**Kick-off memo: remote-controlled floor grinder**

Rental yards and flooring contractors want a self-propelled, remote-controlled machine that grinds and polishes concrete floors, so that one operator can stand clear of it. We plan 200 a year. Factory cost must stay below $14,000, and tooling made for this product below $10,000.

What it must do:
- Work 820 mm wide, measured across the tool holders, with 18.5 kW from a 480 V three-phase, 32 A IEC 60309 supply.
- Turn every tool at 600 rpm or more over the floor, adjustable. It must follow uneven floors and not pull to one side.
- Put at least 320 kg on the tools. The operator must be able to take off at least 45 kg without handling loose parts. Rate the tools and their supports for 370 kg.
- Drive at 20 m/min or more, by remote or from the machine, with ten minutes of driving without mains. With a flat battery it must still roll.
- Carry 20 litres of water and connect to the customer's 80 mm extractor hose.
- Take the steel trapezoid diamond shoes that customers own: 20 mm high, with three 6.8 mm pins, one 30 mm ahead of a pair 35 mm apart.
- Let one person change shoes with the site's 500 kg trolley or hoist; allow 2500 N at its hook. Two people must manage by hand: 1500 N down or 1100 N back on the handle, 1000 N under a foot.
- Pass a 1050 mm opening, stand no higher than 1350 mm in a van, and weigh at most 700 kg without water.
- Keep out wet concrete dust to IP54, and stop every drive by two independent paths.

We have general machining, fabrication, coating and assembly. Outside, we can call on foundries, forges, gear cutters, heat treaters, plastics and rubber moulders, sheet formers, electronics assemblers and the usual catalogue suppliers.

---

**1. Turn the brief into loads**

I take a motor speed of 1950 rpm, so 18.5 kW is 18,500 / 204 = 91 N m. Shared by four tools, 370 kg is 910 N each. A hard load on the frame comes from tipping by hand: 1500 N on the grips.

**2. Four plates in a turning drum**

A single 820 mm disc pulls sideways whenever one edge bites. Three plates can't be paired in opposite directions. Four can, so neighbours counter-rotate and their drag largely cancels. Plates of 280 mm on a 270 mm orbit sweep 2 × (270 + 140) = 820 mm; at 278 mm they would miss the width by 2 mm.

**3. Gears, with the drum driven by its own spindles**

Belts would need tensioners inside the drum and an extra wrap to reverse two spindles. I use module 3 gears, in oil inside the drum. A 24-tooth sun drives four 52-tooth spindle gears, two through one idler and two through a pair.

A second motor for the drum would need its own drive and cables. Instead, two spindles carry 26-tooth pinions that roll round a fixed 154-tooth gear. The drum turns once for 13.8 motor turns, or 141 rpm. Spindles turn at 835 rpm in the drum, so at 694 or 976 rpm over the floor. One pinion tooth equals two spindle-gear teeth, so the train needs no timing.

The drum hangs on two 6022 bearings. Six pins in polyurethane bushes couple the motor to the sun shaft, so the motor lifts off without opening the oil.

**4. A drum case without a casting**

Patterns for a cast case and cast weights would eat the tooling budget. The case is a rolled 5052 aluminium wall welded to a plate floor and rim, then faced and bored. Its lid is 10 mm S355. Tooling money goes mainly to two items: a forming tool for the ABS shroud and a mould for the rubber pads between spindles and plates.

**5. Let the head float, and place the axle by tool load**

The head hangs on two 25 mm pins and tilts 3° each way, fore and aft, so the plates follow the floor along the direction of travel. Side to side, only the rubber pads give.

With oil, I estimate 628 kg with its centre of mass 332 mm ahead of an axle that stands 580 mm behind the head. The tools then carry 628 × 332/580 = 359 kg. With the same centre of mass, an axle at 480 mm gives 304 kg, too little; one at 680 mm gives 399 kg, above the rating.

Loose ballast is ruled out. Two 15 kg weights swing on arms from front to back, which moves about 52 kg off the tools. They are cut from 40 mm plate. Index pins lock them forward and raised; at the back they lie on rests, pressed down by light gas springs.

**6. Wheels that hold themselves**

Each wheel has a 750 W, 48 V servo motor on a 100:1 worm reducer. The worm locks, so no brakes are needed, and speed difference steers. At 110 N m and 150 mm radius, two wheels pull 1467 N. Stopped tools under 359 kg drag about 1410 N at a friction of 0.4, so the margin is thin, and the tyres need a grip of 0.53. With the weights back the drag is 307 × 9.81 × 0.4 = 1205 N and the grip 0.38, so it should be driven that way.

A locked worm can't be pushed. Each hub therefore runs free on bronze bushes until a 12 mm pin couples it. At the 180 N m peak that pin sees 180/0.031 = 5.8 kN, or 51 MPa in shear.

**7. One column for steering, tipping and transport**

A fixed handle would stand too high for the van. The column folds through 140° and locks in four notches. When level it takes 1500 N × 0.88 m = 1320 N m. At 80 mm radius the lock bar carries 16.5 kN, about 8.3 kN a side. Column, quadrants and bridge are S355.

The handle's tilt pin carries 1500 × 0.22/0.042 = 7.9 kN. Two cheeks beside the disc put it in double shear, at 78 MPa.

Hands at the handle's outer corners would put about 151 MPa of bending and 81 MPa of torsion in a 25 × 3 mm tube. Together that is about 206 MPa, roughly the yield of 304. So the tube is 30 × 4 mm, at 206 × 1.02/1.88 = 112 MPa by section modulus.

For one-person shoe changes, an eye sits inside the front guard, 830 mm ahead of the axle. It needs 628 × 9.81 × 0.332/0.83 = 2460 N. The guard hangs on four M8 screws, and its tails fork over two 12 mm dowels.

**8. Keep dust out and heat moving**

The cabinet is welded 5 mm sheet with a gasketed rear door and a gland for every cable. The inverter's heat sink stands outside through the front wall. A 48 V, 22 Ah battery drives the wheels without mains.

The safety relay cuts the contactors and the safe torque off of inverter and wheel drivers, so either of two paths stops each drive. No cable enters the drum. The main motor's cables run under the deck and cross to the head close to the float pivot.

The 24-litre stainless tank feeds a mist nozzle and a wet-grinding valve. Two 60 mm dust hoses join in a tee, then lead to the 80 mm coupling.

**9. How it is made**

- Plates and sheet: laser-cut, with folds on the brake. Tabs locate the main frame plates for welding.
- Shafts, hubs and housings: turned from bar. Seal tracks are hardened and ground.
- Gears: hobbed. Those in the drum are case-hardened; the fixed gear's teeth are induction-hardened.
- Fixed gear and head plate: dowel holes reamed together, so they stay a pair.
- Tank: 304 sheet, TIG-welded.
- Bought: motors, reducers, wheels, bearings, seals, gas springs, electrical units and hoses.

**10. Assembly and service**

1. Weld and machine the drum case; fit spindles, idlers and gears; close the lid.
2. Add upper bearings, pinions and the holder with the sun shaft.
3. Lower on the head plate with its hub and fixed gear, then shroud and motor. Fit the sun gear and centre cap from below.
4. Fit flanges, pads, plates and skirt.
5. Weld and coat the frame, then fit cabinet, battery, water units, tank and wheel drives to it.
6. Shim and pin the head into the frame; add guard, arms, column, door and hoses.

Service: the fixed gear is greased every 50 hours through a nipple on top of the head. Oil drains through a plug under the drum.

**11. Check against the brief**

| Target | Verdict |
|---|---|
| 820 mm width | Met: 820 over the plates. The diamonds themselves sweep about 799 |
| 18.5 kW, 480 V, 32 A | Ratings met: 18.5 kW motor and inverter, 32 A breaker. Line current at full load, with the charger on, to be tested. Efficiency times power factor must exceed 18,500/(√3 × 480 × 32) = 0.70, or a line choke must be added |
| 600 rpm, adjustable | Met: 694 rpm on the slower pair; inverter and speed knob |
| Uneven floors, no side pull | 3° float and counter-rotation; how far the pads give side to side must be worked out; to be tested |
| 320 kg on tools, 45 kg off | About 360 and 52 kg by estimate; to be weighed |
| 370 kg rating | To be tested; a full tank with weights forward comes within a few kilograms of it. If the scale shows more, the swing weights must be lightened |
| 20 m/min | Not shown: 23 m/min takes 2440 rpm at the wheel motors and 20 m/min takes 2120, so their rated speed must be confirmed; pull with stopped tools to be tested. The radio is bought as a set, receiver and handset; driving by handset and from the console is to be tested |
| Ten minutes without mains | 22 Ah / 40 A is 33 minutes on paper, less in a lead battery; to be tested |
| Rolls with a flat battery | Missed: hub pins free the wheels, but the tools still drag. The head needs a trolley or a transport wheel, for which the guard has holes. That wheel must be supplied, and come off for grinding; the site's trolley or hoist can lift the head by its eye to fit it. Its load on the guard has to be worked out. The model below still lacks that wheel, and can't be released without it. With the hub pins out nothing holds the machine on a ramp, so there it needs a winch |
| 20 litres, 80 mm hose | Met: 24 litres; coupling fitted |
| Customers' shoes | Met: 7 mm holes for 6.8 mm pins, with magnets |
| One-person shoe change | 2460 N of 2500 N with the tank empty, about 2490 N with it full: too close on an estimated weight. The weights must be swung back first, which leaves about 2130 N; guard to be load-tested |
| Handle and foot loads | Foot bar met, about 30 MPa where structural steel yields at 235 or more; handle strength to be tested. With the weights back, tipping needs about 1750 N m. Pulling 1100 N back gives about 1930 N m, but 1500 N down gives only 1500 × 0.9 = 1350 N m. The brief asks for one or the other, so pulling back will do, with the column in its first notch. That leaves barely a tenth in hand on an estimated weight, so two people must try it |
| 1050 mm opening | Met: about 920 mm over the dust hoses |
| 1350 mm high | Met: about 1190 mm folded, with the weights forward and the handle out of its rear hole |
| 700 kg | About 630 kg with oil, by estimate; to be weighed |
| IP54 | To be tested |
| Two stop paths | Contactors and safe torque off are two paths, but one safety relay commands both. The circuit must show that no single fault there defeats them; to be proved on each machine |
| $14,000 cost, $10,000 tooling | Not costed: both need prices at 200 a year before release. Welded plate, bar stock and few special tools serve them |

Weak spots that stay open:
- Tipping by hand stays a two-person job, because tool load and axle position fix the moment.
- The machine must not be tipped with the column in its third notch or folded, where the handle meets the floor before the balance point. Steering and the van need both positions, so signs beside the lifting eye and on the column allow tipping in the first two notches only. Signs don't prevent it, so a device that does has still to be designed.

design.py (build123d, millimetres) builds the pieces and their assembly, and ends with product, the parts list, where each made piece names the folder of its shop programs. Part 1 of 6:

FILE: design.py
"""Remote-controlled planetary floor grinder, 820 mm. x runs rearward from the head's centre, the left side is -y."""

import math

from build123d import *


# ---- Fits and standard parts
PRESS, SEAT, PLAY = 0.04, 0.01, 0.05  # on the shaft: press fit, bearing seat (k6), running fit
PITCH = {3: 0.5, 4: 0.7, 5: 0.8, 6: 1, 8: 1.25, 10: 1.5, 12: 1.75, 16: 1.5, 20: 1.5}
CLEAR = {3: 3.4, 4: 4.5, 5: 5.5, 6: 6.6, 8: 9, 10: 11, 12: 13.5}
SINK = 2.24  # ISO 10642 head over its thread
B6007, B6022, B6204, B6206, B6208 = (35, 62, 14), (110, 170, 28), (20, 47, 14), (30, 62, 16), (40, 80, 18)  # ISO 15: bore, outside, width
KEYS = {6: (6, 3.5), 8: (7, 4), 10: (8, 5), 12: (8, 5)}  # DIN 6885 width: height, depth in the shaft
HUB_KEYWAY = 3.3  # DIN 6885 depth in the hub
CLIPS = {20: (19, 1.2, 1.3), 25: (23.9, 1.2, 1.3), 35: (33, 1.5, 1.6), 40: (37.5, 1.75, 1.85), 110: (106, 4, 4.15)}  # DIN 471 shaft: groove, ring, groove width
BORE_CLIPS = {62: (65, 2, 2.15), 80: (83.5, 2.5, 2.65)}  # DIN 472 bore: groove, ring, groove width
WHEEL_SEAT = 0.02  # a bore is so much under a bearing whose outer ring is pressed in (N6)
DOWEL_SEAT = 7.98  # reamed, for a pressed 8 mm dowel
SEAT_6206, SEAT_6022 = B6206[1], B6022[1] - WHEEL_SEAT  # each 6206 floats in its H7 seat
O_GROOVES = {1.5: (1.2, 2), 2.5: (2, 3.15), 3: (2.3, 4)}  # O-ring cord: depth, width
LEAD_IN, PIN_LEAD_IN, LEAD_ANGLE = 2, 1.5, 30  # cones that take an O-ring into its bore
TAB_PLAY = 0.2  # of a laser-cut tab in its slot; tabs are welded and dressed flush

# ---- Gear train
MODULE, BACKLASH = 3, 0.2
SUN_TEETH, BIG_TEETH, SMALL_TEETH, PINION_TEETH, FIXED_TEETH = 24, 52, 26, 26, 154  # one pinion tooth is two spindle gear teeth, so the train needs no timing
ORBIT = MODULE * (FIXED_TEETH + PINION_TEETH) / 2  # head centre to spindle
BIG_IDLER_R = MODULE * (SUN_TEETH + BIG_TEETH) / 2
INNER_IDLER_R = MODULE * (SUN_TEETH + SMALL_TEETH) / 2
OUTER_IDLER_R = INNER_IDLER_R + MODULE * SMALL_TEETH
GEAR_Z, GEAR_W, SUN_W, SUN_HUB, TOOTH_LEAD = 129, 32, 36, (48, 9), 2
PINION_Z, PINION_W = 273, 24
FIXED_W, FIXED_BORE, FIXED_PCD = 30, 392, 420
GREASE_AT = (-MODULE * FIXED_TEETH / 2, 0)  # over a tooth gap of the fixed gear, which takes open-gear grease every 50 hours
COUPLING_D, COUPLING_PCD, COUPLING_PINS, COUPLING_GAP, COUPLING_BUSH = 92, 72, 6, 2, (8, 14, 20)  # pin coupling; a bush's bore, outside, length
CUP_Z, CUP_BORE, COUPLING_HUB_L = (197, 229), 52, 45
MOTOR_RPM = 1950

# ---- Tool plates
SHOE_H, SEGMENT_H = 20, 12
PLATE_D, PLATE_T, PLATE_PCD, ACCESS_D = 280, 12, 96, 30
MAGNET_R, MAGNET_D, MAGNET_H, MAGNET_POCKET = 106, 26, 5, 26.5
SHOE_PINS = [(MAGNET_R + 20, 0), (MAGNET_R - 10, 17.5), (MAGNET_R - 10, -17.5)]
PAD_D, PAD_T, PAD_BUSH_D = 140, 20, 16
PAD_Z = SHOE_H + PLATE_T
FLANGE_Z, FLANGE_T, FLANGE_H, FLANGE_HUB = PAD_Z + PAD_T, 12, 28, 60

# ---- Drum
CASE_D, CASE_WALL, FLOOR_Z, FLOOR_T = 760, 6, 100, 12
RIM_Z, RIM_T, RIM_BORE, LID_T, LID_PCD = 182, 12, 708, 10, 742
WALL_D, LID_SEAL, BREATHER_R = 722, (714, 3), 150
LID_Z = RIM_Z + RIM_T
FACING, PIN_SEAT_D, PIN_SEAT_DEPTH = 3, 32, 1.5  # stock on rim and floor, faced off after welding; the spot face under each idler pin
HOUSING_D, HOUSING_H, HOUSING_SPIGOT, HOUSING_PCD = 135, 32, 95, 116
SPINDLE_SEAL, SPINDLE_SEAL_Z, LOW_BEARING_Z, HOUSING_TOP = (40, 62, 10), 82, 98, 122
TOWER_SPIGOT, TOWER_PCD, TOWER_H, TOWER_SEAT = 80, 97, 66, 38
HOLDER_D, HOLDER_PCD, HOLDER_BORE, HOLDER_NOSE, HOLDER_END, SUN_SEAL = 230, 212, 96, 78, 12.5, (42, 62, 7)
CAP_SPIGOT, CAP_PCD = 84, 104
# The case takes 9 litres of CLP 220. With the machine on its back and the outer plug on top, that one fills it, until oil shows at the inner one
FILL_R, LEVEL_R = 320, 97
# The spinning case holds its oil at the wall, where it wets the spindle gears and the 6208s. Every other bearing is sealed and greased for life,
# and the room between it and a lip seal is packed with grease
SPINDLE_Z, PIN_D = FLANGE_Z + 2, 20
MAIN_BEARING_Z = (220, 272)

# ---- Fixed part of the head
HEAD_Z, HEAD_T, HEAD_D, HUB_D, HUB_FLANGE_D, HUB_PCD = 303, 12, 684, 194, 272, 252
MOTOR_SPIGOT, MOTOR_PCD, MOTOR_SHAFT, MOTOR_KEY = 230, 265, (42, 110), (12, 90)  # IEC 60072 flange FF265 and shaft end
HEAD_TOP = HEAD_Z + HEAD_T
DUST_RING_D, DUST_RING_T, V_RING_W, V_RING_H, V_RING_PRESS = 680, 2, 6.5, 8, 0.9  # V-ring type L as fitted
SHROUD_D, SHROUD_T, SHROUD_Z, SHROUD_EDGE_Z, SHROUD_TOP_D, SHROUD_DRAFT, SHROUD_PCD = 850, 4, 110, 255, 704, 3, 600
SHROUD_TOP, SHROUD_ROUND, PANEL_ROUND = HEAD_TOP + SHROUD_T, 14, 10
SHROUD_EDGE_R = SHROUD_D / 2 - (SHROUD_EDGE_Z - SHROUD_Z) * math.tan(math.radians(SHROUD_DRAFT))
SHOULDER = math.degrees(math.atan2(SHROUD_TOP - SHROUD_EDGE_Z, SHROUD_EDGE_R - SHROUD_TOP_D / 2))
PANEL_RISE, PANEL_SLOPE, PANEL_FROM, PANEL_TO = 8, 55, 55, 108  # raised fields on the shoulder, degrees from the rear
NOSE_X, NOSE_W, NOSE_SLOPE, NOZZLE_Z = 384, 110, 62, 290
SKIRT_Z, SKIRT_H, SKIRT_T, STRAP_W, STRAP_T, STRAPS = 3, 142, 4, 30, 2, 8
SKIRT_TAPE, SKIRT_BAND = (200, 27, 120), (25, 1)  # the tape closes the skirt's seam: length, from, to. A band is sewn round the upper edge
PORT_AT, PORT_WAY, PORT_D, PORT_L = (236, 342, 195), 35, 50, 100  # 50 across where it enters the shroud
LUG_Y, LUG_T, PIVOT_Z, PIVOT_D, BUSH_D, FLOAT = 190, 15, 380, 25, 32, 3
LUG_FOOT, LUG_TAB = 70, 50
LUG_BACK = [(LUG_FOOT, 385), (-30, 520)]  # its sloping rear edge
PIVOT_ROOM, SHIM_PACK, PIVOT_WASHER_T = 3, (25.1, 35, 2.5), 3  # each side has two packs of shims: as many as fill the room go beside the bush, the rest under the washer
FLOAT_STOP, FLOAT_STOP_D = (-30, 425), 30
FLOAT_SLOT_W, FLOAT_END_PLAY = 31, 0.1  # the stud runs clear of its slot's coated flanks, and bears only on the ends
WET_FEED = (8.5, 170)  # water for the tools comes in through the shroud's rear wall: angle, height
LAMP_AT, MARKER_AT = (-150, 223, 360), (-82, 492)

# ---- Main motor
MOTOR_W, MOTOR_H, MOTOR_NOTCH, MOTOR_FOOT = 238, 446, 46, 19  # it ends a quarter of its fan's mouth under the cap
BOX_X, BOX_W, BOX_Z, BOX_LID_T = -201, 164, (520, 684), 3
BOX_LAND, BOX_GASKET, BOX_GAP = 18, 3, 2
CAP_W, CAP_T, CAP_TOP, CAP_FRONT, CAP_LOW = 242, 2, 805, -125, 655
CAP_BEAK = (-212, 88, 688)
CAP_BAND, CAP_SCREWS = 25, [(-52, 705), (52, 753)]
FAN_MOUTH, GRILLE_GAP, GRILLE_RIB = 180, 6, 2  # ISO 13857: a 6 mm slot stands 10 or more from the blades

# ---- Frame
SIDE_Y, SIDE_T = 215, 15
OUTER_Y = SIDE_Y + SIDE_T
BACK_X, BOTTOM_Z = 668, 65
DECK_X, DECK_Z, DECK_T = (170, 745), 444, 10
DECK_TOP = DECK_Z + DECK_T
DECK_TABS, BRIDGE_TAB, QUADRANT_TAB = [(510, 550), (705, 735)], (782, 797), (755, 785)
SIDE_OUTLINE = [(-58, 342, 12), (92, 342, 10), (96, 420, 15), (150, 440, 20), (420, 440, 30), (455, 390, 30), (455, 95, 10), (485, BOTTOM_Z, 10), (BACK_X, BOTTOM_Z), (BACK_X, 340, 20),
                (735, 395, 20), (812, 418, 10), (835, 555, 6), (750, 555, 15), (765, 640, 20), (805, 735, 20), (820, 900, 40), (838, 1075, 15), (808, 1120, 15), (760, 1122, 20),
                (703, 1096, 15), (690, 1040, 40), (555, 680, 10), (420, 662, 8), (380, 615, 10), (55, 580, 25), (-58, 475, 25)]
SIDE_WINDOWS = [[(95, 492), (212, 488), (195, 548), (95, 518)], [(268, 490), (350, 490), (388, 572), (245, 553)], [(448, 512), (630, 512), (580, 610), (482, 605)],
                [(682, 555), (728, 655), (735, 770), (652, 765), (615, 650)], [(685, 900), (765, 903), (775, 998), (716, 998)]]
RED_T, RED_SCREWS = 2, [(228, 520), (420, 570), (650, 520), (680, 862), (785, 872), (702, 885)]
SPARE_SCREWS, HOOK_SCREW = [(527, 423), (577, 410)], (790, 1050)  # they fill the threads for accessories
GUARD_T, GUARD_SCREWS = 8, [(25, 515), (55, 550)]
LATCH_T, LATCH_SCREW = 15, (56, 400)
EYE_AT, EYE_BORE, EYE_D, EYE_T, EYE_FOOT = (-250, 483), 28, 50, 10, (440, 481)  # the lifting eye inside the guard; its foot lies between the transport wheel's holes
GUARD_DOWEL_AT, GUARD_DOWEL, GUARD_DOWEL_SEAT = (LATCH_SCREW[0], 366), (12, 22), 11.98  # pressed in flush, under the latch plate
GUARD_TAIL, GUARD_SLOT_W = (30, 350), 12.5  # front edge and foot of the tail that forks over that dowel, behind the side plate
LATCH_Y = OUTER_Y + LATCH_T
FOOT_BAR = (775, 434)
REAR_T, REAR_SCREW_Y, REAR_SCREW_Z, REAR_HOLE = 5, 200, (94, 185, 224, 315), (96, 190)
BAR_LAMP = (178, 318)

# ---- Wheels
AXLE_X, AXLE_Z, TRACK, TYRE_W, TREAD_BLOCKS = 580, 150, 600, 100, 26
WORM_CENTRES, WORM_RATIO, REDUCER_W, REDUCER_PCD, REDUCER_TOP = 63, 100, 103, 95, 95  # worm reducer size 063
AXLE_D, AXLE_FLANGE, AXLE_FLANGE_T, WHEEL_HUB_Y, WHEEL_HUB_L, RIM_PCD, DISC_T, DISC_PIN_R = 25, 122, 8, 252, 46, 112, 30, 31
DISC_Y, DISC_BORE, RIM_SPIGOT = WHEEL_HUB_Y + WHEEL_HUB_L + 4, 23, 94
DISC_KEY, DISC_KEY_TURNS = (8, 25), (0, 180)  # two square-ended keys drive each disc

# ---- Swing weights, drawn along their arm; they stand SWING degrees up from forward
ARM_AT, ARM_W, ARM_T, ARM_L, SWING = (455, 470), 60, 25, 365, 131
OVERSWING = 1  # degrees from the forward latch hole on to the stop, so that the pin comes to its hole first
ARM_BOLTS = [(300, 0), (343, 0)]
NAME_SCREWS = [(62, 0), (232, 0)]
ARM_LUG_T, STRUT_LUG, STRUT_FOOT, BALL_D, BALL_RISE = 10, (-12, -58), (74, 360), 13, 16
WEIGHT_STRUT = (28, 255, 260)  # tube, and the lengths of tube and rod from their balls. It extends toward both ends of the swing, so it damps the fall and presses the arm on its rest
WEIGHT_Y, WEIGHT_T, WEIGHT_EDGE = 258, 40, 6
WEIGHT_BEVEL, WEIGHT_CORNER = 30, 10
WEIGHT_OUTLINE = [(262, -48), (505, -95), (592, -70), (628, 5), (540, 158), (368, 152), (296, 88), (268, 30)]
WEIGHT_HOLD = (500, 80)  # holds it on the mill
WEIGHT_RECESS = [(398, -34), (490, -57), (566, 4), (514, 114), (400, 110), (386, 60)]
ROLLER_AT, ROLLER_D, ROLLER_W = (527, 135), 60, 15  # the weight rides on it when the machine is tipped back
ROLLER_POCKET = (ROLLER_D + 4, ROLLER_W + 1)
LOCK_PIN, LOCK_GAP, LATCH_HOLE = (440, -28), 3, 13  # the gap and the hole leave room for the arm's play
LOCK_M, LOCK_D, LOCK_THREAD, LOCK_TRAVEL = 20, 12, 33, 12  # index plunger M20 x 1.5

# ---- Tank: corners of its right half
TANK_T, TANK_TOP, TANK_Y, TANK_FLOOR_Z, TANK_BACK = 1.5, 1020, 205, 858, 740
TANK_NOSE, TANK_TOE, TANK_BROW, TANK_TIP_X = (195, 122, 830), (195, 175, DECK_TOP + 0.5), (302, 125, TANK_TOP), 535
FILLER = (360, 70, 190)
TANK_SCREWS, TANK_OUTLET, OUTLET_GASKET = [(180, 110), (728, 80)], (262, 0), 1.6  # a 2 mm gasket, squeezed
PUMP_X, STRAINER_AT, VALVE_AT, WATER_DROP = 200, (285, -21), (285, 62), 24  # they hang under the deck, where a hand reaches them

# ---- Cabinet and what it holds
CABINET_X, CABINET_Y, CABINET_TOP, CABINET_T, DOOR_T = (575, 740), 195, 845, 5, 5  # welded tight, IP54
FRAME_W, DOOR_GASKET, DOOR_GAP = 15, (10, 5), 3.2  # the door's frame; its foam tape, and what is left of it when shut
CABINET_SCREWS = [(x, y) for x in (597, 725) for y in (-172, 172)]
INVERTER_AT, BOARD_AT, CONVERTER_AT, CHARGER_AT = (-85, 630), (95, 784), (-125, 795), (100, 605)  # y, z on the front wall
INVERTER_RIM, INVERTER_GAP, SINK_DEPTH = 15, 1.6, 75  # its heat sink stands out through the wall, on a 2 mm gasket
DRIVERS_AT, DC_CONTACTOR_AT = [(46, 550), (106, 550)], (158, 550)
CONTACTOR_AT, BREAKER_AT, SMALL_BREAKER_AT, SAFETY_RELAY_AT = ((y, 683) for y in (39, 91, 137, 168))
FILTERS_AT, FILTER_W, FILTER_PITCH, FAN_W, FAN_T, FAN_PITCH = [(-25, 550), (-25, 745)], 150, 136, 120, 38, 105  # on the door: the fan's inlet, the outlet
BOARD_SIZE, BOARD_HOLES, STANDOFF = (140, 90), [(x, y) for x in (-65, 65) for y in (-40, 40)], 10
PLUG_PITCH, BOARD_PLUGS = 3.81, {"supply": (-56, -33), **{name: (-25 + 22 * k, -33) for k, name in enumerate(("coil", "pump", "lamps", "valve"))},
                                 "receiver": (-56, 34), "drives": (-34, 34), "console": (-12, 34), "speed knob": (18, 34), "safety relay": (38, 34)}  # first pins
ISOLATORS_AT, ISOLATOR_PITCH = [(702, -60), (702, 15)], 48  # on the roof: mains, battery
WALL_EARTHS, CHARGER_EARTH, DOOR_EARTH = [(y, 481) for y in (-150, -110, -50)], (130, 490), (-140, 640)  # y, z
DECK_EARTHS, HEAD_EARTH = [(680, -175), (195, 185)], 70  # x, y under the deck; so far up the right lug's back
HINGE_AT, HINGE_Z, DOOR_LOCK, DOOR_OPEN = (746.6, -200.9), (520, 780), (143, 613), 94
DOOR_STOP, DOOR_STOP_SCREWS, DOOR_LIFT = [(722, -110), (722, -150), (732, -150), (732, -210), (760, -210), (760, -110)], [(730, -120), (730, -140)], 1.5  # on the roof; the door can rise so far under it
BATTERY_X, BATTERY, BATTERY_POLE = 398, (181, 308, 167), (50, 110)
BATTERY_STOP, BATTERY_STOP_HOLES = (10, 160), [(0, -60), (0, 20)]  # screwed on from below, so that the inverter can be drawn forward
GLAND_PITCH, GLAND_SIZES = 1.5, {12: (14, 19, 6), 16: (18, 21, 9), 25: (28, 27, 16)}  # EN 62444 thread: spanner, height, thickest cable
FLOOR_GLANDS = {"motor": (660, -60, 25), "encoder": (660, -110, 16), "left wheel": (625, 46, 16), "left encoder": (660, 46, 12), "right wheel": (625, 106, 16), "right encoder": (660, 106, 12),
                "earth": (705, -130, 12), **{name: (705, 50 + 22 * k, 12) for k, name in enumerate(("valve", "pump", "head lamps", "motor fan", "bar lamp"))}}  # x, y, thread
ROOF_GLANDS = {"mains": (712, -165, 25), "console": (716, 83, 12), "stop": (716, 112, 12), "speed knob": (716, 138, 12), "reset": (716, 168, 12), "receiver": (690, 66, 12), "key": (690, 98, 12)}
WALL_GLANDS = {"plus": (2, 806, 16), "minus": (-26, 806, 16), "charger": (-54, 806, 12)}  # y, z, thread
CLEAT_AT, CLEAT_H, CLEAT_SCREW, MAINS_D = (780, -165), 16, 18, 16  # the mains cable's clamp, under the bridge
BRIDGE_WAY, GROMMET_HOLE, GROMMET_BORE, GROMMET_D = (772, 60), 25, 19, 28
DECK_WINDOWS = [(608, 720, -150, 155), (505, 568, -168, -2), (214, 296, -150, -85), (214, 296, 85, 150)]  # for the glands, the heat sink's air, and the tank's hose and fresh air
VENT_W, DECK_VENTS = 10, [((x, y), (x + 45, y)) for x in (308, 442) for y in (-190, -170, 170, 190)]

# ---- Column, drawn along z from its pivot; it leans back by LEAN
COLUMN_AT, LEAN, FOLD = (825, 1075), 17, 140
NOTCHES = (0, 25, 75, FOLD)  # parked, for tipping the machine back, for steering by hand, folded
COLUMN_W, COLUMN_D, COLUMN_T, COLUMN_Z, COLUMN_PIN = 250, 70, 4, (-35, 705), 20
HALF_W, HALF_D = COLUMN_W / 2, COLUMN_D / 2
QUADRANT_Y, QUADRANT_T, QUADRANT_R, BRIDGE_X, BRIDGE_T = 128, 12, 90, (715, 797), 15
BRIDGE_TOP = TANK_TOP - TANK_T
LOCK_BAR_D, LOCK_BAR_Z, LOCK_LIFT, LOCK_GUIDE_Z = 16, 80, 20, 190
LEVER_AT, LEVER_X, LEVER_T, LEVER_L, SHOULDER_D = (-80, 445), 8, 8, 295, 10  # the lever that lifts the lock bar: its pivot in (y, z)
LEVER_TILT = math.degrees(math.atan2(LOCK_LIFT / 2, -LEVER_AT[0]))  # it swings so far each way
BALANCE_FOOT, BALANCE_HEAD, BALANCE_Y, BALANCE_T, BALANCE_STRUT = (825, 1010), (20, 325), -71, 8, (22, 212, 205)  # the gas spring that carries the column
RECEIVER_AT = (50, 380)  # y, z on the column's back, in the open
CONSOLE_FOOT, CONSOLE_CREASE, CONSOLE_TOP = (-HALF_D - COLUMN_T, 255), (-85, 330), (-50, 590)
SCREEN_AT, SCREEN, KNOBS_AT, KNOB_PITCH, KNOB_HOLE = 88, (204, 150), 205, 54, 22.3
SCREEN_CUT, SCREEN_SCREWS = (174, 120), [(x, y) for x in (-94, 94) for y in (-67, 67)]
PANEL_SCREWS = [(x, y) for x in (-110, 110) for y in (14, 246)]
PANEL_T, PANEL_GASKET, PANEL_GAP = 3, (8, 3), 2  # the panel's foam gasket; a spacer under each screw leaves so much of it
CONSOLE_WINDOW = (202, 16, 232)  # behind the panel: width, from, to
CONSOLE_BOX_T, CONSOLE_STEP, CONSOLE_DEPTHS = 2, 165, (30, 72)  # the tight box on that window is shallow behind the screen and deep behind the switches
CONSOLE_GLANDS = {"console": -88, "key": -66, "reset": -44, "link": -22, "stop": 27, "speed knob": 54}  # across its step, facing down
COVER_SCREWS = [(y, z) for y in (-110, 110) for z in (70, 335, 600)]
COVER_Z = (40, 630)
RIBS_Z = (130, 205)
HANDLE_D, HANDLE_WALL, HANDLE_Z, HANDLE_BAR, HANDLE_BEND, HANDLE_DISC = 30, 4, 675, 270, 45, (76, 6)
HANDLE_PATH = [(0, 220, 0), (25, 290, 195), (150, 322, 160), (125, 205, 115)]  # corners of one half
INDEX_R, INDEX_D, INDEX_GRIP, INDEX_HOLE, HANDLE_TILT = 42, 8, 140, 8.3, 25  # the ring pin, and its three holes in the handle's disc
DETENT_D, DETENT_RISE, PIN_DRAW = 4, 1, 155  # the ring pin's sprung ball, how far it stands out, and the pull that takes the pin right out
CHEEK_Y, CHEEK_T, TILT_STOP = 4, 10, (8, 30)  # two cheeks carry the pin beside the disc; a dowel in the disc ends the tilt on the caps
TILT_END = HANDLE_TILT + 3  # the tilt ends past the outer holes, so that they come to the ring pin first
CLAMP_L, CLAMP_W, CLAMP_Y, CLAMP_SCREWS = 108, 60, 8, [(x, y) for x in (-22.5, 22.5) for y in (-32, 32)]
CLAMP_BASE_H, CLAMP_CAP_H, CLAMP_PLAY = 30, 23, 0.4  # each cap is screwed hard on its base, and the handle turns between them
PARTING_X = COLUMN_T - HALF_D + CLAMP_BASE_H
SIGN, EYE_SIGN, COLUMN_SIGN = (50, 70, 0.5), (62, 462), (0, 185)  # the tipping signs: on the guard's front in (y, z), on the column's left side in its (x, z)

# ---- Dust hoses
HOSE_D, HOSE_RIB, HOSE_PITCH, HOSE_SAG, TEE_AT, TEE_ARM = 60, 3, 14, 25, (385, 0, 372), 115
CUFF_L, CUFF_GRIP, CUFF_BORE = 62, 40, 47.5  # the cuff that is stretched over each port, and how far the hose lies over it
CUFF_LIP_D, CUFF_LIP_L = 66, 20  # its lip lies over the hose, under the clip


# ---------------------------------------------------------------- Sketches and features

def polar(r, angle):
    return r * math.cos(math.radians(angle)), r * math.sin(math.radians(angle))


def bolt_circle(count, pcd, start=0, at=(0, 0)):
    return [(at[0] + x, at[1] + y) for x, y in (polar(pcd / 2, start + 360 * k / count) for k in range(count))]


def both(points):
    """Each point and its mirror image across the x axis."""
    return [(x, side * y) for x, y in points for side in (-1, 1)]


def rounded_path(points, closed=True):
    """Lines and arcs through corners (position, radius)."""
    spans = []
    for k, (corner, r) in enumerate(points):
        if not r:
            spans.append((corner, None, corner))
            continue
        a, b = (points[k - 1][0] - corner).normalized(), (points[(k + 1) % len(points)][0] - corner).normalized()
        half = math.radians(a.get_angle(b)) / 2
        spans.append((corner + a * (r / math.tan(half)), corner + (a + b).normalized() * (r / math.sin(half) - r), corner + b * (r / math.tan(half))))
    edges = []
    for k, (start, middle, end) in enumerate(spans):
        if middle is not None:
            edges.append(Edge.make_three_point_arc(start, middle, end))
        if closed or k + 1 < len(spans):
            edges.append(Edge.make_line(end, spans[(k + 1) % len(spans)][0]))
    return Wire(edges)


def outline(points, radius=0):
    """A face through corners (x, y) or (x, y, radius), looking up."""
    if sum(a[0] * b[1] - a[1] * b[0] for a, b in zip(points, [*points[1:], points[0]])) < 0:
        points = points[::-1]
    return Face(rounded_path([(Vector(p[0], p[1]), p[2] if len(p) > 2 else radius) for p in points]))


def rectangle(x0, x1, y0, y1, radius=0):
    return outline([(x0, y0), (x1, y0), (x1, y1), (x0, y1)], radius)


def inset(points, steps):
    """An anticlockwise outline with each edge moved inward by its step."""
    moved = []
    for k, point in enumerate(points):
        p = Vector(point)
        a, b = (p - Vector(points[k - 1])).normalized(), (Vector(points[(k + 1) % len(points)]) - p).normalized()
        moved.append(tuple(p + (b * steps[k - 1] - a * steps[k]) / a.cross(b).Z)[:2])
    return moved


def corners(section):
    """The (radius, z) corners of a turned section, which is given as (diameter, z) or (diameter, z, chamfer)."""
    points, found = [Vector(p[0] / 2, p[1]) for p in section], []
    for k, p in enumerate(points):
        ends = [p + (q - p).normalized() * section[k][2] for q in (points[k - 1], points[(k + 1) % len(points)])] if len(section[k]) > 2 else [p]
        found += [(q.X, q.Y) for q in ends]
    return found


def half_section(section):
    return Plane.XZ * outline(corners(section))


def ring_section(bore, d, height, chamfer_size=0):
    extra = (chamfer_size,) if chamfer_size else ()
    return [(bore, 0, *extra), (d, 0, *extra), (d, height, *extra), (bore, height, *extra)]


def clip_groove(size, z, d=None):
    """Corners of a DIN 471 groove that begins at z."""
    groove, _, width = CLIPS[size]
    return [(d or size, z), (groove, z), (groove, z + width), (d or size, z + width)]


def bore_groove(size, z):
    """Corners of a DIN 472 groove that begins at z, from the top down."""
    groove, _, width = BORE_CLIPS[size]
    return [(size, z + width), (groove, z + width), (groove, z), (size, z)]


def o_groove(d, z, cord=2.5, play=PLAY):
    """Corners of an O-ring's groove that begins at z, on a spigot for the bore d."""
    depth, width = O_GROOVES[cord]
    return [(d - play, z), (d - 2 * depth, z), (d - 2 * depth, z + width), (d - play, z + width)]


def gear_outline(teeth):
    """Involute teeth of 20 degrees, the first one on +x."""
    pitch, pressure = MODULE * teeth / 2, math.radians(20)
    base, root, tip = pitch * math.cos(pressure), pitch - 1.25 * MODULE, pitch + MODULE

    def half(r):
        roll = math.acos(min(base / r, 1))
        return math.degrees((math.pi * MODULE / 2 - BACKLASH) / (2 * pitch) + math.tan(pressure) - pressure - math.tan(roll) + roll)

    low, step, edges = max(base, root), 360 / teeth, []
    for k in range(teeth):
        spot = lambda r, side, turn=k: polar(r, turn * step + side * half(r))
        for side in (-1, 1):
            edges.append(Edge.make_three_point_arc(spot(low, side), spot(0.55 * low + 0.45 * tip, side), spot(tip, side)))
            if root < base:
                edges.append(Edge.make_line(spot(root, side), spot(low, side)))
        edges.append(Edge.make_three_point_arc(spot(tip, -1), spot(tip, 0), spot(tip, 1)))
        edges.append(Edge.make_three_point_arc(spot(root, 1), polar(root, (k + 0.5) * step), spot(root, -1, k + 1)))
    face = Face(Wire.combine(edges)[0])
    return face if face.normal_at().Z > 0 else -face


def holes(places, d, z0=-400, z1=400, plane=Plane.XY):
    with Locations(*[plane * Pos(x, y, (z0 + z1) / 2) for x, y in places]):
        Cylinder(d / 2, abs(z1 - z0), mode=Mode.SUBTRACT)


def blind_threads(places, size, face, depth, plane=Plane.XY):
    """Tapped from z = face, by depth up (+) or down (-); the core hole goes three pitches further."""
    holes(places, size, face, face + depth, plane)
    holes(places, round(size - PITCH[size] + 0.01, 1), face, face + depth + math.copysign(3 * PITCH[size], depth), plane)


def countersinks(places, size, face):
    with Locations(*[(x, y, face) for x, y in places]):
        CounterSinkHole(CLEAR[size] / 2, SINK * size / 2, counter_sink_angle=90)


def mouth(d, depth):
    return d + 2 * abs(depth) * math.tan(math.radians(LEAD_ANGLE))


def lead_ins(places, d, face, depth):
    """Cones in the mouths of bores, from z = face, by depth up (+) or down (-)."""
    with Locations(*[Pos(x, y, face + depth / 2) * Rot(180 * (depth < 0), 0, 0) for x, y in places]):
        Cone(mouth(d, depth) / 2, d / 2, abs(depth), mode=Mode.SUBTRACT)


def tab_slot(x0, x1, y0, y1, play=TAB_PLAY):
    return rectangle(x0 - TAB_PLAY / 2, x1 + TAB_PLAY / 2, y0 - TAB_PLAY / 2, y1 + play - TAB_PLAY / 2)


def block(x0, x1, y0, y1, z0, z1, mode=Mode.ADD, plane=Plane.XY):
    with Locations(plane * Pos((x0 + x1) / 2, (y0 + y1) / 2, (z0 + z1) / 2)):
        Box(abs(x1 - x0), abs(y1 - y0), abs(z1 - z0), mode=mode)


def rod(d, z0, z1, places=((0, 0),), plane=Plane.XY):
    with Locations(*[plane * Pos(x, y, (z0 + z1) / 2) for x, y in places]):
        Cylinder(d / 2, abs(z1 - z0))


def hexagon(flats, z0, z1, mode=Mode.ADD):
    extrude(Pos(0, 0, z0) * outline([polar(flats / math.sqrt(3), 60 * k) for k in range(6)]), amount=z1 - z0, mode=mode)


def slot(a, b, width):
    with BuildSketch() as sketch:
        with Locations(((a[0] + b[0]) / 2, (a[1] + b[1]) / 2)):
            SlotCenterToCenter(math.dist(a, b), width, rotation=math.degrees(math.atan2(b[1] - a[1], b[0] - a[0])))
    return sketch.face()


def cut_through(faces, plane=Plane.XY, reach=40):
    extrude([plane * Pos(0, 0, -reach) * face for face in faces], amount=2 * reach, dir=plane.z_dir, mode=Mode.SUBTRACT)


def keyway(bore, width, turn=0):
    block(0, bore / 2 + HUB_KEYWAY, -width / 2, width / 2, -200, 200, Mode.SUBTRACT, Plane.XY.rotated((0, 0, turn)))


def key_seat(d, z, width, length, turn=0):
    """A DIN 6885 seat about z, so far round a shaft from its +x side."""
    floor = Plane((*polar(d / 2 - KEYS[width][1], turn), z), (0, 0, 1), (*polar(1, turn), 0))
    extrude(floor * slot(((width - length) / 2, 0), ((length - width) / 2, 0), width), amount=10, dir=floor.z_dir, mode=Mode.SUBTRACT)


def facing(points):
    return sum((Vector(a).cross(Vector(b)) for a, b in zip(points, [*points[1:], points[0]])), Vector()).normalized()


def trimmed(points, origin, inward, step):
    """What lies of a polygon at least step inside the plane through origin."""
    kept = []
    for a, b in zip(points, [*points[1:], points[0]]):
        da, db = (a - origin).dot(inward) - step, (b - origin).dot(inward) - step
        if da >= -1e-7:
            kept.append(a)
        if da * db < -1e-12:
            kept.append(a + (b - a) * (da / (da - db)))
    return kept


def shared_edge(facet, other):
    """The side of a facet that runs along a side of the other, and whether both run the same way."""
    for a, b in zip(facet, [*facet[1:], facet[0]]):
        way = (b - a).normalized()
        for c, d in zip(other, [*other[1:], other[0]]):
            u, v = (c - a).dot(way), (d - a).dot(way)
            if max((p - a).cross(way).length for p in (c, d)) < 1e-4 and min(max(u, v), (b - a).length) - max(min(u, v), 0) > 1:
                return a, way, v > u


def folded(facets, thickness, radius, beside=()):
    """Sheet metal from its outer facets, the first one anticlockwise from outside. Each facet is bent from the first that it adjoins;
    its other common edges, and those with the facets beside, are seams."""
    facets, beside = [[Vector(p) for p in f] for f in facets], [[Vector(p) for p in f] for f in beside]
    parents = {}
    for k in range(1, len(facets)):
        parents[k] = next(i for i in range(k) if shared_edge(facets[i], facets[k]))
        if shared_edge(facets[parents[k]], facets[k])[2]:
            facets[k].reverse()
    flats, normals, solids = list(facets), [facing(f) for f in facets], []
    for i, facet in enumerate(facets):
        for k, other in enumerate(facets + beside):
            if k != i and (edge := shared_edge(facet, other)):
                normal = facing(other) * (-1 if edge[2] else 1)
                inward, lean = normals[i].cross(edge[1]), math.tan(math.radians(normals[i].get_angle(normal)) / 2)
                is_bend = parents.get(i) == k or parents.get(k) == i
                flats[i] = trimmed(flats[i], edge[0], inward, (radius + thickness * (normal.dot(inward) < 0)) * lean if is_bend else thickness * lean + 0.03)
    for flat, normal in zip(flats, normals):
        solids.append(Solid.extrude(Face(Wire.make_polygon(flat)), normal * -thickness))
    for k, i in parents.items():
        origin, way, _ = shared_edge(facets[i], facets[k])
        inward, spans = normals[i].cross(way), []
        for flat, across in ((flats[i], inward), (flats[k], way.cross(normals[k]))):
            nearest = min((p - origin).dot(across) for p in flat)
            along = [(p - origin).dot(way) for p in flat if (p - origin).dot(across) < nearest + 1e-5]
            spans.append((min(along), max(along), nearest))
        a, b = (origin + inward * spans[0][2] + way * s for s in (max(spans[0][0], spans[1][0]), min(spans[0][1], spans[1][1])))
        down, convex = normals[i] * -thickness, normals[k].dot(inward) < 0
        axis = Axis(a + normals[i] * (-radius - thickness if convex else radius), way if convex else -way)
        solids.append(Solid.revolve(Face(Wire.make_polygon([a, b, b + down, a + down])), normals[i].get_angle(normals[k]), axis))
    return solids[0].fuse(*solids[1:], tol=1e-4).clean()


def strip(path, width):
    """Facets of a strip that runs along y through (x, z) corners; its outside lies to the left of the path, seen from -y."""
    return [[(a[0], -width / 2, a[1]), (b[0], -width / 2, b[1]), (b[0], width / 2, b[1]), (a[0], width / 2, a[1])] for a, b in zip(path, path[1:])]


def mirrored(facet):
    return [(x, -y, z) for x, y, z in facet][::-1]


def turned(section):
    with BuildPart() as part:
        revolve(half_section(section), axis=Axis.Z)
    return part.part


def opposite(piece):
    """The right-hand twin of a piece."""
    with BuildPart() as part:
        add(piece)
        mirror(about=Plane.XZ, mode=Mode.REPLACE)
    return part.part


# ---------------------------------------------------------------- Places

FLIP, SIDES = Rot(180, 0, 0), (-1, 1)
SIDE_VIEW = Plane.XZ  # a sketch on it is (x, z)
END_VIEW = Plane.YZ  # a sketch on it is (y, z)


def spots(places, z, turn=Rot()):
    return [Pos(x, y, z) * turn for x, y in places]


def outward(side, point, y):
    """At (x, z) on that side of the machine, with z pointing away from the middle."""
    return Pos(point[0], side * y, point[1]) * Rot(-90 * side, 0, 0)


def upright(side, y, thickness):
    """For a plate that is drawn in (x, z), between y and y + thickness on that side."""
    return Pos(0, y + thickness if side > 0 else -y, 0) * Rot(90, 0, 0)


def rearward(x, point):
    """At (y, z), with z pointing to the rear."""
    return Plane((x, point[0], point[1]), (0, 1, 0), (1, 0, 0)).location


def on_arm(point, swing=SWING):
    """Where a point of the arm lies in (x, z)."""
    c, s = polar(1, 180 - swing)
    return ARM_AT[0] + point[0] * c + point[1] * s, ARM_AT[1] + point[0] * s - point[1] * c


def in_arm(y):
    """For a piece drawn along the arm, with its z toward +y."""
    c, s = polar(1, 180 - SWING)
    return Plane((ARM_AT[0], y, ARM_AT[1]), (c, 0, s), (0, 1, 0)).location


def arm_outward(side, y, point=(0, 0)):
    return in_arm(side * y) * Pos(*point) * (FLIP if side < 0 else Rot())


def key_place(d, z, width):
    return Plane((d / 2 - KEYS[width][1], 0, z), (0, 0, 1), (1, 0, 0)).location


COLUMN = Pos(COLUMN_AT[0], 0, COLUMN_AT[1]) * Rot(0, LEAN, 0)
SPINDLE_SPOTS = [polar(ORBIT, angle) for angle in (0, 180, 90, 270)]  # the first two drive the drum
SPINDLES = [Pos(*spot) * Rot(0, 0, 180 / BIG_TEETH * (k > 1)) for k, spot in enumerate(SPINDLE_SPOTS)]
IDLER_SPOTS = [polar(r, angle + turn) for r, angle in ((BIG_IDLER_R, 0), (INNER_IDLER_R, 90), (OUTER_IDLER_R, 90)) for turn in (0, 180)]
IDLER_TURNS = [180 / BIG_TEETH] * 2 + [90 + 180 / SMALL_TEETH] * 2 + [90] * 2  # a gap faces each tooth


# ---------------------------------------------------------------- Standard parts

def make_cap_screw(size, length):
    """ISO 4762"""
    head, key = {3: (5.5, 2.5), 4: (7, 3), 5: (8.5, 4), 6: (10, 5), 8: (13, 6), 10: (16, 8), 12: (18, 10)}[size]
    with BuildPart() as screw:
        revolve(half_section([(0, -length), (size, -length, 0.6), (size, 0), (head, 0), (head, size, size / 12), (0, size)]), axis=Axis.Z)
        hexagon(key, 0.45 * size, size, Mode.SUBTRACT)
    return screw.part


def make_button_screw(size, length):
    """ISO 7380"""
    head, high, key = {4: (7.6, 2.2, 2.5), 5: (9.5, 2.75, 3), 6: (10.5, 3.3, 4), 8: (14, 4.4, 5)}[size]
    with BuildPart() as screw:
        revolve(half_section([(0, -length), (size, -length, 0.6), (size, 0), (head, 0), (head, 0.15 * high), (0.82 * head, 0.62 * high), (1.25 * key, high), (0, high)]), axis=Axis.Z)
        hexagon(key, 0.35 * high, high, Mode.SUBTRACT)
    return screw.part


def make_sunk_screw(size, length):
    """ISO 10642"""
    with BuildPart() as screw:
        revolve(half_section([(0, -length), (size, -length, 0.6), (size, (1 - SINK) * size / 2), (SINK * size, 0), (0, 0)]), axis=Axis.Z)
        hexagon({5: 3, 8: 5, 10: 6, 12: 8}[size], -0.38 * size, 0, Mode.SUBTRACT)
    return screw.part


def make_set_screw(size, length):
    """ISO 4026"""
    with BuildPart() as screw:
        revolve(half_section([(0, -length), (size, -length, 0.6), (size, 0), (0, 0)]), axis=Axis.Z)
        hexagon(size / 2, -size / 2, 0, Mode.SUBTRACT)
    return screw.part


def make_shoulder_screw(length):
    """ISO 7379 10, M8, from its shoulder"""
    with BuildPart() as screw:
        revolve(half_section([(0, -13), (8, -13, 0.6), (8, 0), (SHOULDER_D, 0), (SHOULDER_D, length), (16, length), (16, length + 7, 0.8), (0, length + 7)]), axis=Axis.Z)
        hexagon(5, length + 3, length + 7, Mode.SUBTRACT)
    return screw.part


def make_flange_bolt():
    """DIN 6921 M10 x 30"""
    with BuildPart() as bolt:
        revolve(half_section([(0, -30), (10, -30, 0.8), (10, 0), (22.3, 0), (22.3, 1.5), (14, 3.2), (0, 3.2)]), axis=Axis.Z)
        hexagon(15, 1, 9.2)
    return bolt.part


def make_nut(size, flats, height):
    with BuildPart() as nut:
        hexagon(flats, 0, height)
        Hole(size / 2)
    return nut.part


def make_clinch_nut():
    return turned([(6, -0.9), (8.7, -0.9), (8.7, 0), (11, 0), (11, 4), (6, 4)])


def make_insert():
    """Heat-set, M4 x 4"""
    return turned([(4, -4), (5, -4), (5, 0), (4, 0)])


def make_washer(bore, d, thickness):
    return turned(ring_section(bore, d, thickness))


def make_dowel(d, length):
    return turned([(0, 0), (d, 0, 0.8), (d, length, 0.8), (0, length)])


def make_inner_ring(bore, d, width):
    land, track = bore + 0.32 * (d - bore), bore + 0.22 * (d - bore)
    return turned([(bore, 0, 0.3), (land, 0), (land, 0.3 * width), (track, 0.4 * width), (track, 0.6 * width), (land, 0.7 * width), (land, width), (bore, width, 0.3)])


def make_outer_ring(bore, d, width):
    """With its balls and shields, which stand back from the faces."""
    inner, balls, outer = bore + 0.32 * (d - bore) + 0.06, bore + 0.22 * (d - bore) + 0.06, d - 0.25 * (d - bore)
    return turned([(inner, 0.6), (outer, 0.6), (outer, 0), (d, 0, 0.5), (d, width, 0.5), (outer, width), (outer, width - 0.6), (inner, width - 0.6),
                   (inner, 0.7 * width), (balls, 0.6 * width), (balls, 0.4 * width), (inner, 0.3 * width)])


def make_seal(bore, d, width):
    """Lip seal, its open side toward +z."""
    return turned([(bore + 3, 0), (d, 0, 0.6), (d, width), (d - 4, width), (d - 4, 2), (bore + 5, 2), (bore + 5, width - 1), (bore + 3, width - 1), (bore, 0.7 * width), (bore + 3, 2)])


def make_o_ring(bore, cord):
    with BuildPart() as ring:
        Torus((bore + cord) / 2, cord / 2)
    return ring.part


def make_circlip(bore, d, thickness):
    with BuildPart() as clip:
        revolve(half_section(ring_section(bore, d, thickness)), axis=Axis.Z)
        block(-d, 0, -bore / 14, bore / 14, -1, thickness + 1, Mode.SUBTRACT)
        holes(both([polar((bore + d) / 4, 163)]), (d - bore) / 4)
    return clip.part


def make_shaft_clip(size):
    """DIN 471"""
    return make_circlip(CLIPS[size][0], CLIPS[size][0] + 2 * (2.4 + size / 16), CLIPS[size][1])


def make_bore_clip(size):
    """DIN 472"""
    return make_circlip(size - 8, *BORE_CLIPS[size][:2])


def make_key(width, length):
    """DIN 6885 A"""
    with BuildPart() as key:
        extrude(slot(((width - length) / 2, 0), ((length - width) / 2, 0), width), amount=KEYS[width][0])
    return key.part


def make_square_key(width, length):
    """DIN 6885 B"""
    with BuildPart() as key:
        extrude(rectangle(-length / 2, length / 2, -width / 2, width / 2), amount=KEYS[width][0])
    return key.part


def make_oil_plug():
    """DIN 908 M16 x 1.5"""
    with BuildPart() as plug:
        revolve(half_section([(0, -12), (16, -12, 0.8), (16, 0), (21, 0), (21, 3), (0, 3)]), axis=Axis.Z)
        hexagon(8, -4, 3, Mode.SUBTRACT)
    return plug.part


def make_breather():
    """M8, with a sprung valve that keeps the oil in when the head is tipped"""
    with BuildPart() as breather:
        revolve(half_section([(3, -8), (8, -8, 0.6), (8, 0), (11, 0), (11, 16, 2), (0, 16), (0, 12), (3, 12)]), axis=Axis.Z)
        hexagon(13, 0, 5)
        holes([(0, 0)], 3, -8, 12)
    return breather.part


def make_grease_nipple():
    """DIN 71412 A M6"""
    with BuildPart() as nipple:
        revolve(half_section([(0, -5.5), (6, -5.5, 0.5), (6, 3), (4.5, 5), (6.5, 7.5), (4, 10.5), (0, 10.5)]), axis=Axis.Z)
        hexagon(7, 0, 3)
    return nipple.part


def make_plunger_body():
    with BuildPart() as body:
        rod(LOCK_M, -LOCK_THREAD, 0)
        hexagon(22, 0, 10)
        Hole(LOCK_D / 2 + 0.03)
    return body.part

def make_plunger_pin():
    tip = -LOCK_THREAD - LOCK_TRAVEL
    return turned([(0, tip), (LOCK_D, tip, 1), (LOCK_D, 10.3), (20, 10.3), (21, 20), (33, 29), (33, 34), (23, 41), (0, 42.3)])


def make_grommet(wall):
    """For a wall that lies above z = 0."""
    return turned([(GROMMET_BORE, -2.5, 1), (GROMMET_D, -2.5, 1), (GROMMET_D, 0), (GROMMET_HOLE, 0), (GROMMET_HOLE, wall), (GROMMET_D, wall), (GROMMET_D, wall + 2.5, 1), (GROMMET_BORE, wall + 2.5, 1)])


def make_standoff():
    with BuildPart() as standoff:
        hexagon(5.5, 0, STANDOFF)
        rod(3, -6, 0)
        holes([(0, 0)], 3, STANDOFF - 7, STANDOFF)
    return standoff.part


# ---------------------------------------------------------------- Tool plates and spindles

MAGNET_SPOTS = bolt_circle(6, 2 * MAGNET_R)
SHOE_PIN_SPOTS = [tuple(Vector(pin).rotate(Axis.Z, 60 * k))[:2] for k in range(6) for pin in SHOE_PINS]
FLANGE_BOLTS, PLATE_BOLTS = bolt_circle(3, PLATE_PCD, 60), bolt_circle(3, PLATE_PCD)


def make_tool_plate():
    with BuildPart() as plate:
        rod(PLATE_D, 0, PLATE_T)
        holes([(0, 0)], 18)
        holes(FLANGE_BOLTS, ACCESS_D)
        holes(PLATE_BOLTS, 10)
        cut_through([Rot(0, 0, 30 + 60 * k) * rectangle(84, 126, -6, 6, 2) for k in range(6)])
        holes(SHOE_PIN_SPOTS, 7)
        holes(MAGNET_SPOTS, MAGNET_POCKET, 0, MAGNET_H)
        holes(MAGNET_SPOTS, 5)
    return plate.part


def make_magnet():
    with BuildPart() as magnet:
        rod(MAGNET_D, -MAGNET_H, 0)
        countersinks([(0, 0)], 5, 0)
    return magnet.part


def make_shoe():
    """Trapezoid shoe with two diamond bars and three pins, drawn about its magnet."""
    with BuildPart() as shoe:
        extrude(Pos(0, 0, SEGMENT_H) * outline([(-27, -22), (26, -36), (26, 36), (-27, 22)], 3), amount=SHOE_H - SEGMENT_H)
        extrude([Pos(2, 15 * side) * Rot(0, 0, 12 * side) * rectangle(-20, 20, -5, 5) for side in SIDES], amount=SEGMENT_H)
        rod(6.8, SHOE_H, SHOE_H + 8, [(x - MAGNET_R, y) for x, y in SHOE_PINS])
    return shoe.part


def make_damping_pad():
    with BuildPart() as pad:
        revolve(half_section(ring_section(52, PAD_D, PAD_T, 1)), axis=Axis.Z)
        holes(FLANGE_BOLTS + PLATE_BOLTS, PAD_BUSH_D)
    return pad.part


PAD_BUSH = ring_section(10.5, PAD_BUSH_D, PAD_T, 0.5)
TOOL_FLANGE = [(30, 0, 0.5), (PAD_D, 0, 1), (PAD_D, FLANGE_T, 1), (FLANGE_HUB, FLANGE_T), (FLANGE_HUB, FLANGE_H, 1), (30, FLANGE_H, 0.5)]  # its hub and the housing's mouth make a gap seal


def make_pad_bush():
    return turned(PAD_BUSH)


def make_tool_flange():
    with BuildPart() as flange:
        revolve(half_section(TOOL_FLANGE), axis=Axis.Z)
        keyway(30, 8)
        holes(FLANGE_BOLTS, 10)
        holes(PLATE_BOLTS, 25)
    return flange.part


TRACK_SEAT, LOW_SEAT = FLANGE_Z + FLANGE_H - SPINDLE_Z, LOW_BEARING_Z - SPINDLE_Z  # levels along a spindle
GEAR_SEAT, TOP_SEAT, PINION_SEAT = GEAR_Z - SPINDLE_Z, LID_Z + TOWER_SEAT - SPINDLE_Z, PINION_Z - SPINDLE_Z
TRACK_D, TRACK_TOP = SPINDLE_SEAL[0] - PLAY, LOW_SEAT - 4  # the lip seal's track is hardened and ground
SPINDLE_FOOT = [(0, 0), (30 - 0.02, 0, 1), (30 - 0.02, TRACK_SEAT), (TRACK_D, TRACK_SEAT, 1.5), (TRACK_D, TRACK_TOP), (40 + SEAT, TRACK_TOP + 0.5), *clip_groove(40, LOW_SEAT - CLIPS[40][2], 40 + SEAT),
                (40 + SEAT, LOW_SEAT + B6208[2]), (48, LOW_SEAT + B6208[2], 0.5), (48, GEAR_SEAT, 0.5),
                (40 - 0.02, GEAR_SEAT), *clip_groove(40, GEAR_SEAT + GEAR_W, 40 - 0.02), (40 - 0.02, GEAR_SEAT + GEAR_W + 6, 1), (36, GEAR_SEAT + GEAR_W + 6), (36, TOP_SEAT, 0.5), (30 + SEAT, TOP_SEAT)]
SHORT_SPINDLE = [*SPINDLE_FOOT, (30 + SEAT, TOP_SEAT + 17, 1), (0, TOP_SEAT + 17)]
LONG_SPINDLE = [*SPINDLE_FOOT, (30 + SEAT, PINION_SEAT, 1), (25 - 0.02, PINION_SEAT), *clip_groove(25, PINION_SEAT + PINION_W, 25 - 0.02), (25 - 0.02, PINION_SEAT + PINION_W + 4, 1), (0, PINION_SEAT + PINION_W + 4)]
SPINDLE_KEYS = [(30, TRACK_SEAT / 2, 8, 20), (40, GEAR_SEAT + GEAR_W / 2, 12, 28), (25, PINION_SEAT + PINION_W / 2, 8, 20)]  # shaft, level, width, length
SPINDLE_THREAD = (10, 22)


def make_spindle(section, keys):
    with BuildPart() as spindle:
        revolve(half_section(section), axis=Axis.Z)
        blind_threads([(0, 0)], SPINDLE_THREAD[0], 0, SPINDLE_THREAD[1])
        for key in keys:
            key_seat(*key)
    return spindle.part


def make_long_spindle():
    return make_spindle(LONG_SPINDLE, SPINDLE_KEYS)


def make_short_spindle():
    return make_spindle(SHORT_SPINDLE, SPINDLE_KEYS[:2])


HOUSING_Z, SEAL_AT, SEAL_MIDDLE = FLOOR_Z - HOUSING_H, 2.5, O_GROOVES[2.5][1] / 2  # an O-ring lies so far into the floor or lid
HOUSING_L, HOUSING_SEAT, SEAL_SEAT = HOUSING_TOP - HOUSING_Z, LOW_BEARING_Z - HOUSING_Z, SPINDLE_SEAL_Z + SPINDLE_SEAL[2] - HOUSING_Z
SPINDLE_HOUSING = [(SPINDLE_SEAL[1], 0, 1), (HOUSING_D, 0, 2), (HOUSING_D, HOUSING_H, 0.5), (HOUSING_SPIGOT - PLAY, HOUSING_H), *o_groove(HOUSING_SPIGOT, HOUSING_H + SEAL_AT),
                   (HOUSING_SPIGOT - PLAY, HOUSING_L, 0.8), (B6208[1], HOUSING_L, 0.8), *bore_groove(B6208[1], HOUSING_SEAT + B6208[2]), (B6208[1], HOUSING_SEAT), (71, HOUSING_SEAT),
                   (71, SEAL_SEAT + 2), (56, SEAL_SEAT + 2), (56, SEAL_SEAT), (SPINDLE_SEAL[1], SEAL_SEAT)]


def make_spindle_housing():
    with BuildPart() as housing:
        revolve(half_section(SPINDLE_HOUSING), axis=Axis.Z)
        blind_threads(bolt_circle(4, HOUSING_PCD, 45), 8, HOUSING_H, -16)
    return housing.part


def lid_spigot(d, z=0):
    return [(d - PLAY, z, 0.8), *o_groove(d, SEAL_AT), (d - PLAY, LID_T)]


TOWER_FLANGE = LID_T + 12
TOWER = [(SEAT_6206, 0, 1), *lid_spigot(TOWER_SPIGOT), (116, LID_T, 0.5), (116, TOWER_FLANGE, 1), (76, TOWER_FLANGE), (76, TOWER_H, 1), (47, TOWER_H, 0.8), (47, TOWER_SEAT + 17), (SEAT_6206, TOWER_SEAT + 17)]


def make_tower():
    """Upper bearing housing of a spindle"""
    with BuildPart() as tower:
        revolve(half_section(TOWER), axis=Axis.Z)
        holes(bolt_circle(4, TOWER_PCD, 45), CLEAR[8])
    return tower.part


# ---------------------------------------------------------------- Gears

def gear_blank(teeth, width, bore, lead=0, hub=None):
    """lead: the chamfer on the teeth of a gear that is meshed blind. hub: its diameter and height."""
    tip = MODULE * (teeth + 2)
    top = [(hub[0], width), (hub[0], width + hub[1], 0.5), (bore, width + hub[1], 0.5)] if hub else [(bore, width, 0.5)]
    return [(bore, 0, 0.5), (tip, 0), (tip, width, lead) if lead else (tip, width), *top]


def idler_blank(teeth):
    seat, deep = B6204[1] - WHEEL_SEAT, B6204[2]
    return [*gear_blank(teeth, GEAR_W, seat), (seat, GEAR_W - deep), (41, GEAR_W - deep), (41, deep), (seat, deep)]


def make_gear(teeth, blank, key=None):
    beyond_tips = [(d + 2, z, *(c + 1 for c in lead)) if k in (1, 2) else (d, z, *lead) for k, (d, z, *lead) in enumerate(blank)]
    with BuildPart() as gear:
        extrude(gear_outline(teeth), amount=max(p[1] for p in blank))
        revolve(half_section(beyond_tips), axis=Axis.Z, mode=Mode.INTERSECT)
        if key:
            keyway(blank[0][0], key)
    return gear.part


SUN_GEAR = (SUN_TEETH, gear_blank(SUN_TEETH, SUN_W, 35, TOOTH_LEAD, SUN_HUB), 10)  # teeth, blank, key
SPINDLE_GEAR = (BIG_TEETH, gear_blank(BIG_TEETH, GEAR_W, 40), 12)
DRUM_PINION = (PINION_TEETH, gear_blank(PINION_TEETH, PINION_W, 25, TOOTH_LEAD), 8)
BIG_IDLER, SMALL_IDLER = (BIG_TEETH, idler_blank(BIG_TEETH), None), (SMALL_TEETH, idler_blank(SMALL_TEETH), None)
FIXED_TURN = 180 / FIXED_TEETH
FIXED_SCREWS, FIXED_DOWELS = bolt_circle(8, FIXED_PCD, 22.5), bolt_circle(2, FIXED_PCD)  # the gear is screwed on true to the head plate's bore; the plate is then drilled through its dowel holes, and both are reamed together


def make_fixed_gear():
    with BuildPart() as gear:
        extrude(gear_outline(FIXED_TEETH), amount=FIXED_W)
        Hole(FIXED_BORE / 2)
        holes(bolt_circle(8, FIXED_PCD, 22.5 - FIXED_TURN), CLEAR[8])
        holes(bolt_circle(2, FIXED_PCD, -FIXED_TURN), 8)
    return gear.part


PIN_SEAT, IDLER_SEAT, IDLER_PIN_L = FLOOR_T - PIN_SEAT_DEPTH, GEAR_Z - FLOOR_Z, LID_Z + LID_T - FLOOR_Z - 0.5
IDLER_PIN = [(0, 0), (PIN_D + PRESS, 0, 1), (PIN_D + PRESS, PIN_SEAT), (27, PIN_SEAT, 0.5), (27, IDLER_SEAT, 0.5), (PIN_D + SEAT, IDLER_SEAT), (PIN_D + SEAT, IDLER_SEAT + GEAR_W),
             (PIN_D - 2 * PLAY, IDLER_SEAT + GEAR_W + 1), *o_groove(PIN_D, LID_Z + SEAL_AT - FLOOR_Z, 1.5, 2 * PLAY), (PIN_D - 2 * PLAY, IDLER_PIN_L, 1), (0, IDLER_PIN_L)]
IDLER_SLEEVE = ring_section(PIN_D + 0.5, 27, LID_Z - GEAR_Z - GEAR_W - 0.5, 0.5)
IDLER_SPACER = ring_section(PIN_D + 0.5, 27, GEAR_W - 2 * B6204[2])


def make_idler_pin():
    return turned(IDLER_PIN)


def make_idler_sleeve():
    return turned(IDLER_SLEEVE)


def make_idler_spacer():
    return turned(IDLER_SPACER)


# ---------------------------------------------------------------- Drum

HOUSING_SCREWS = [p for spot in SPINDLE_SPOTS for p in bolt_circle(4, HOUSING_PCD, 45, spot)]
TOWER_SCREWS = [p for spot in SPINDLE_SPOTS for p in bolt_circle(4, TOWER_PCD, 45, spot)]
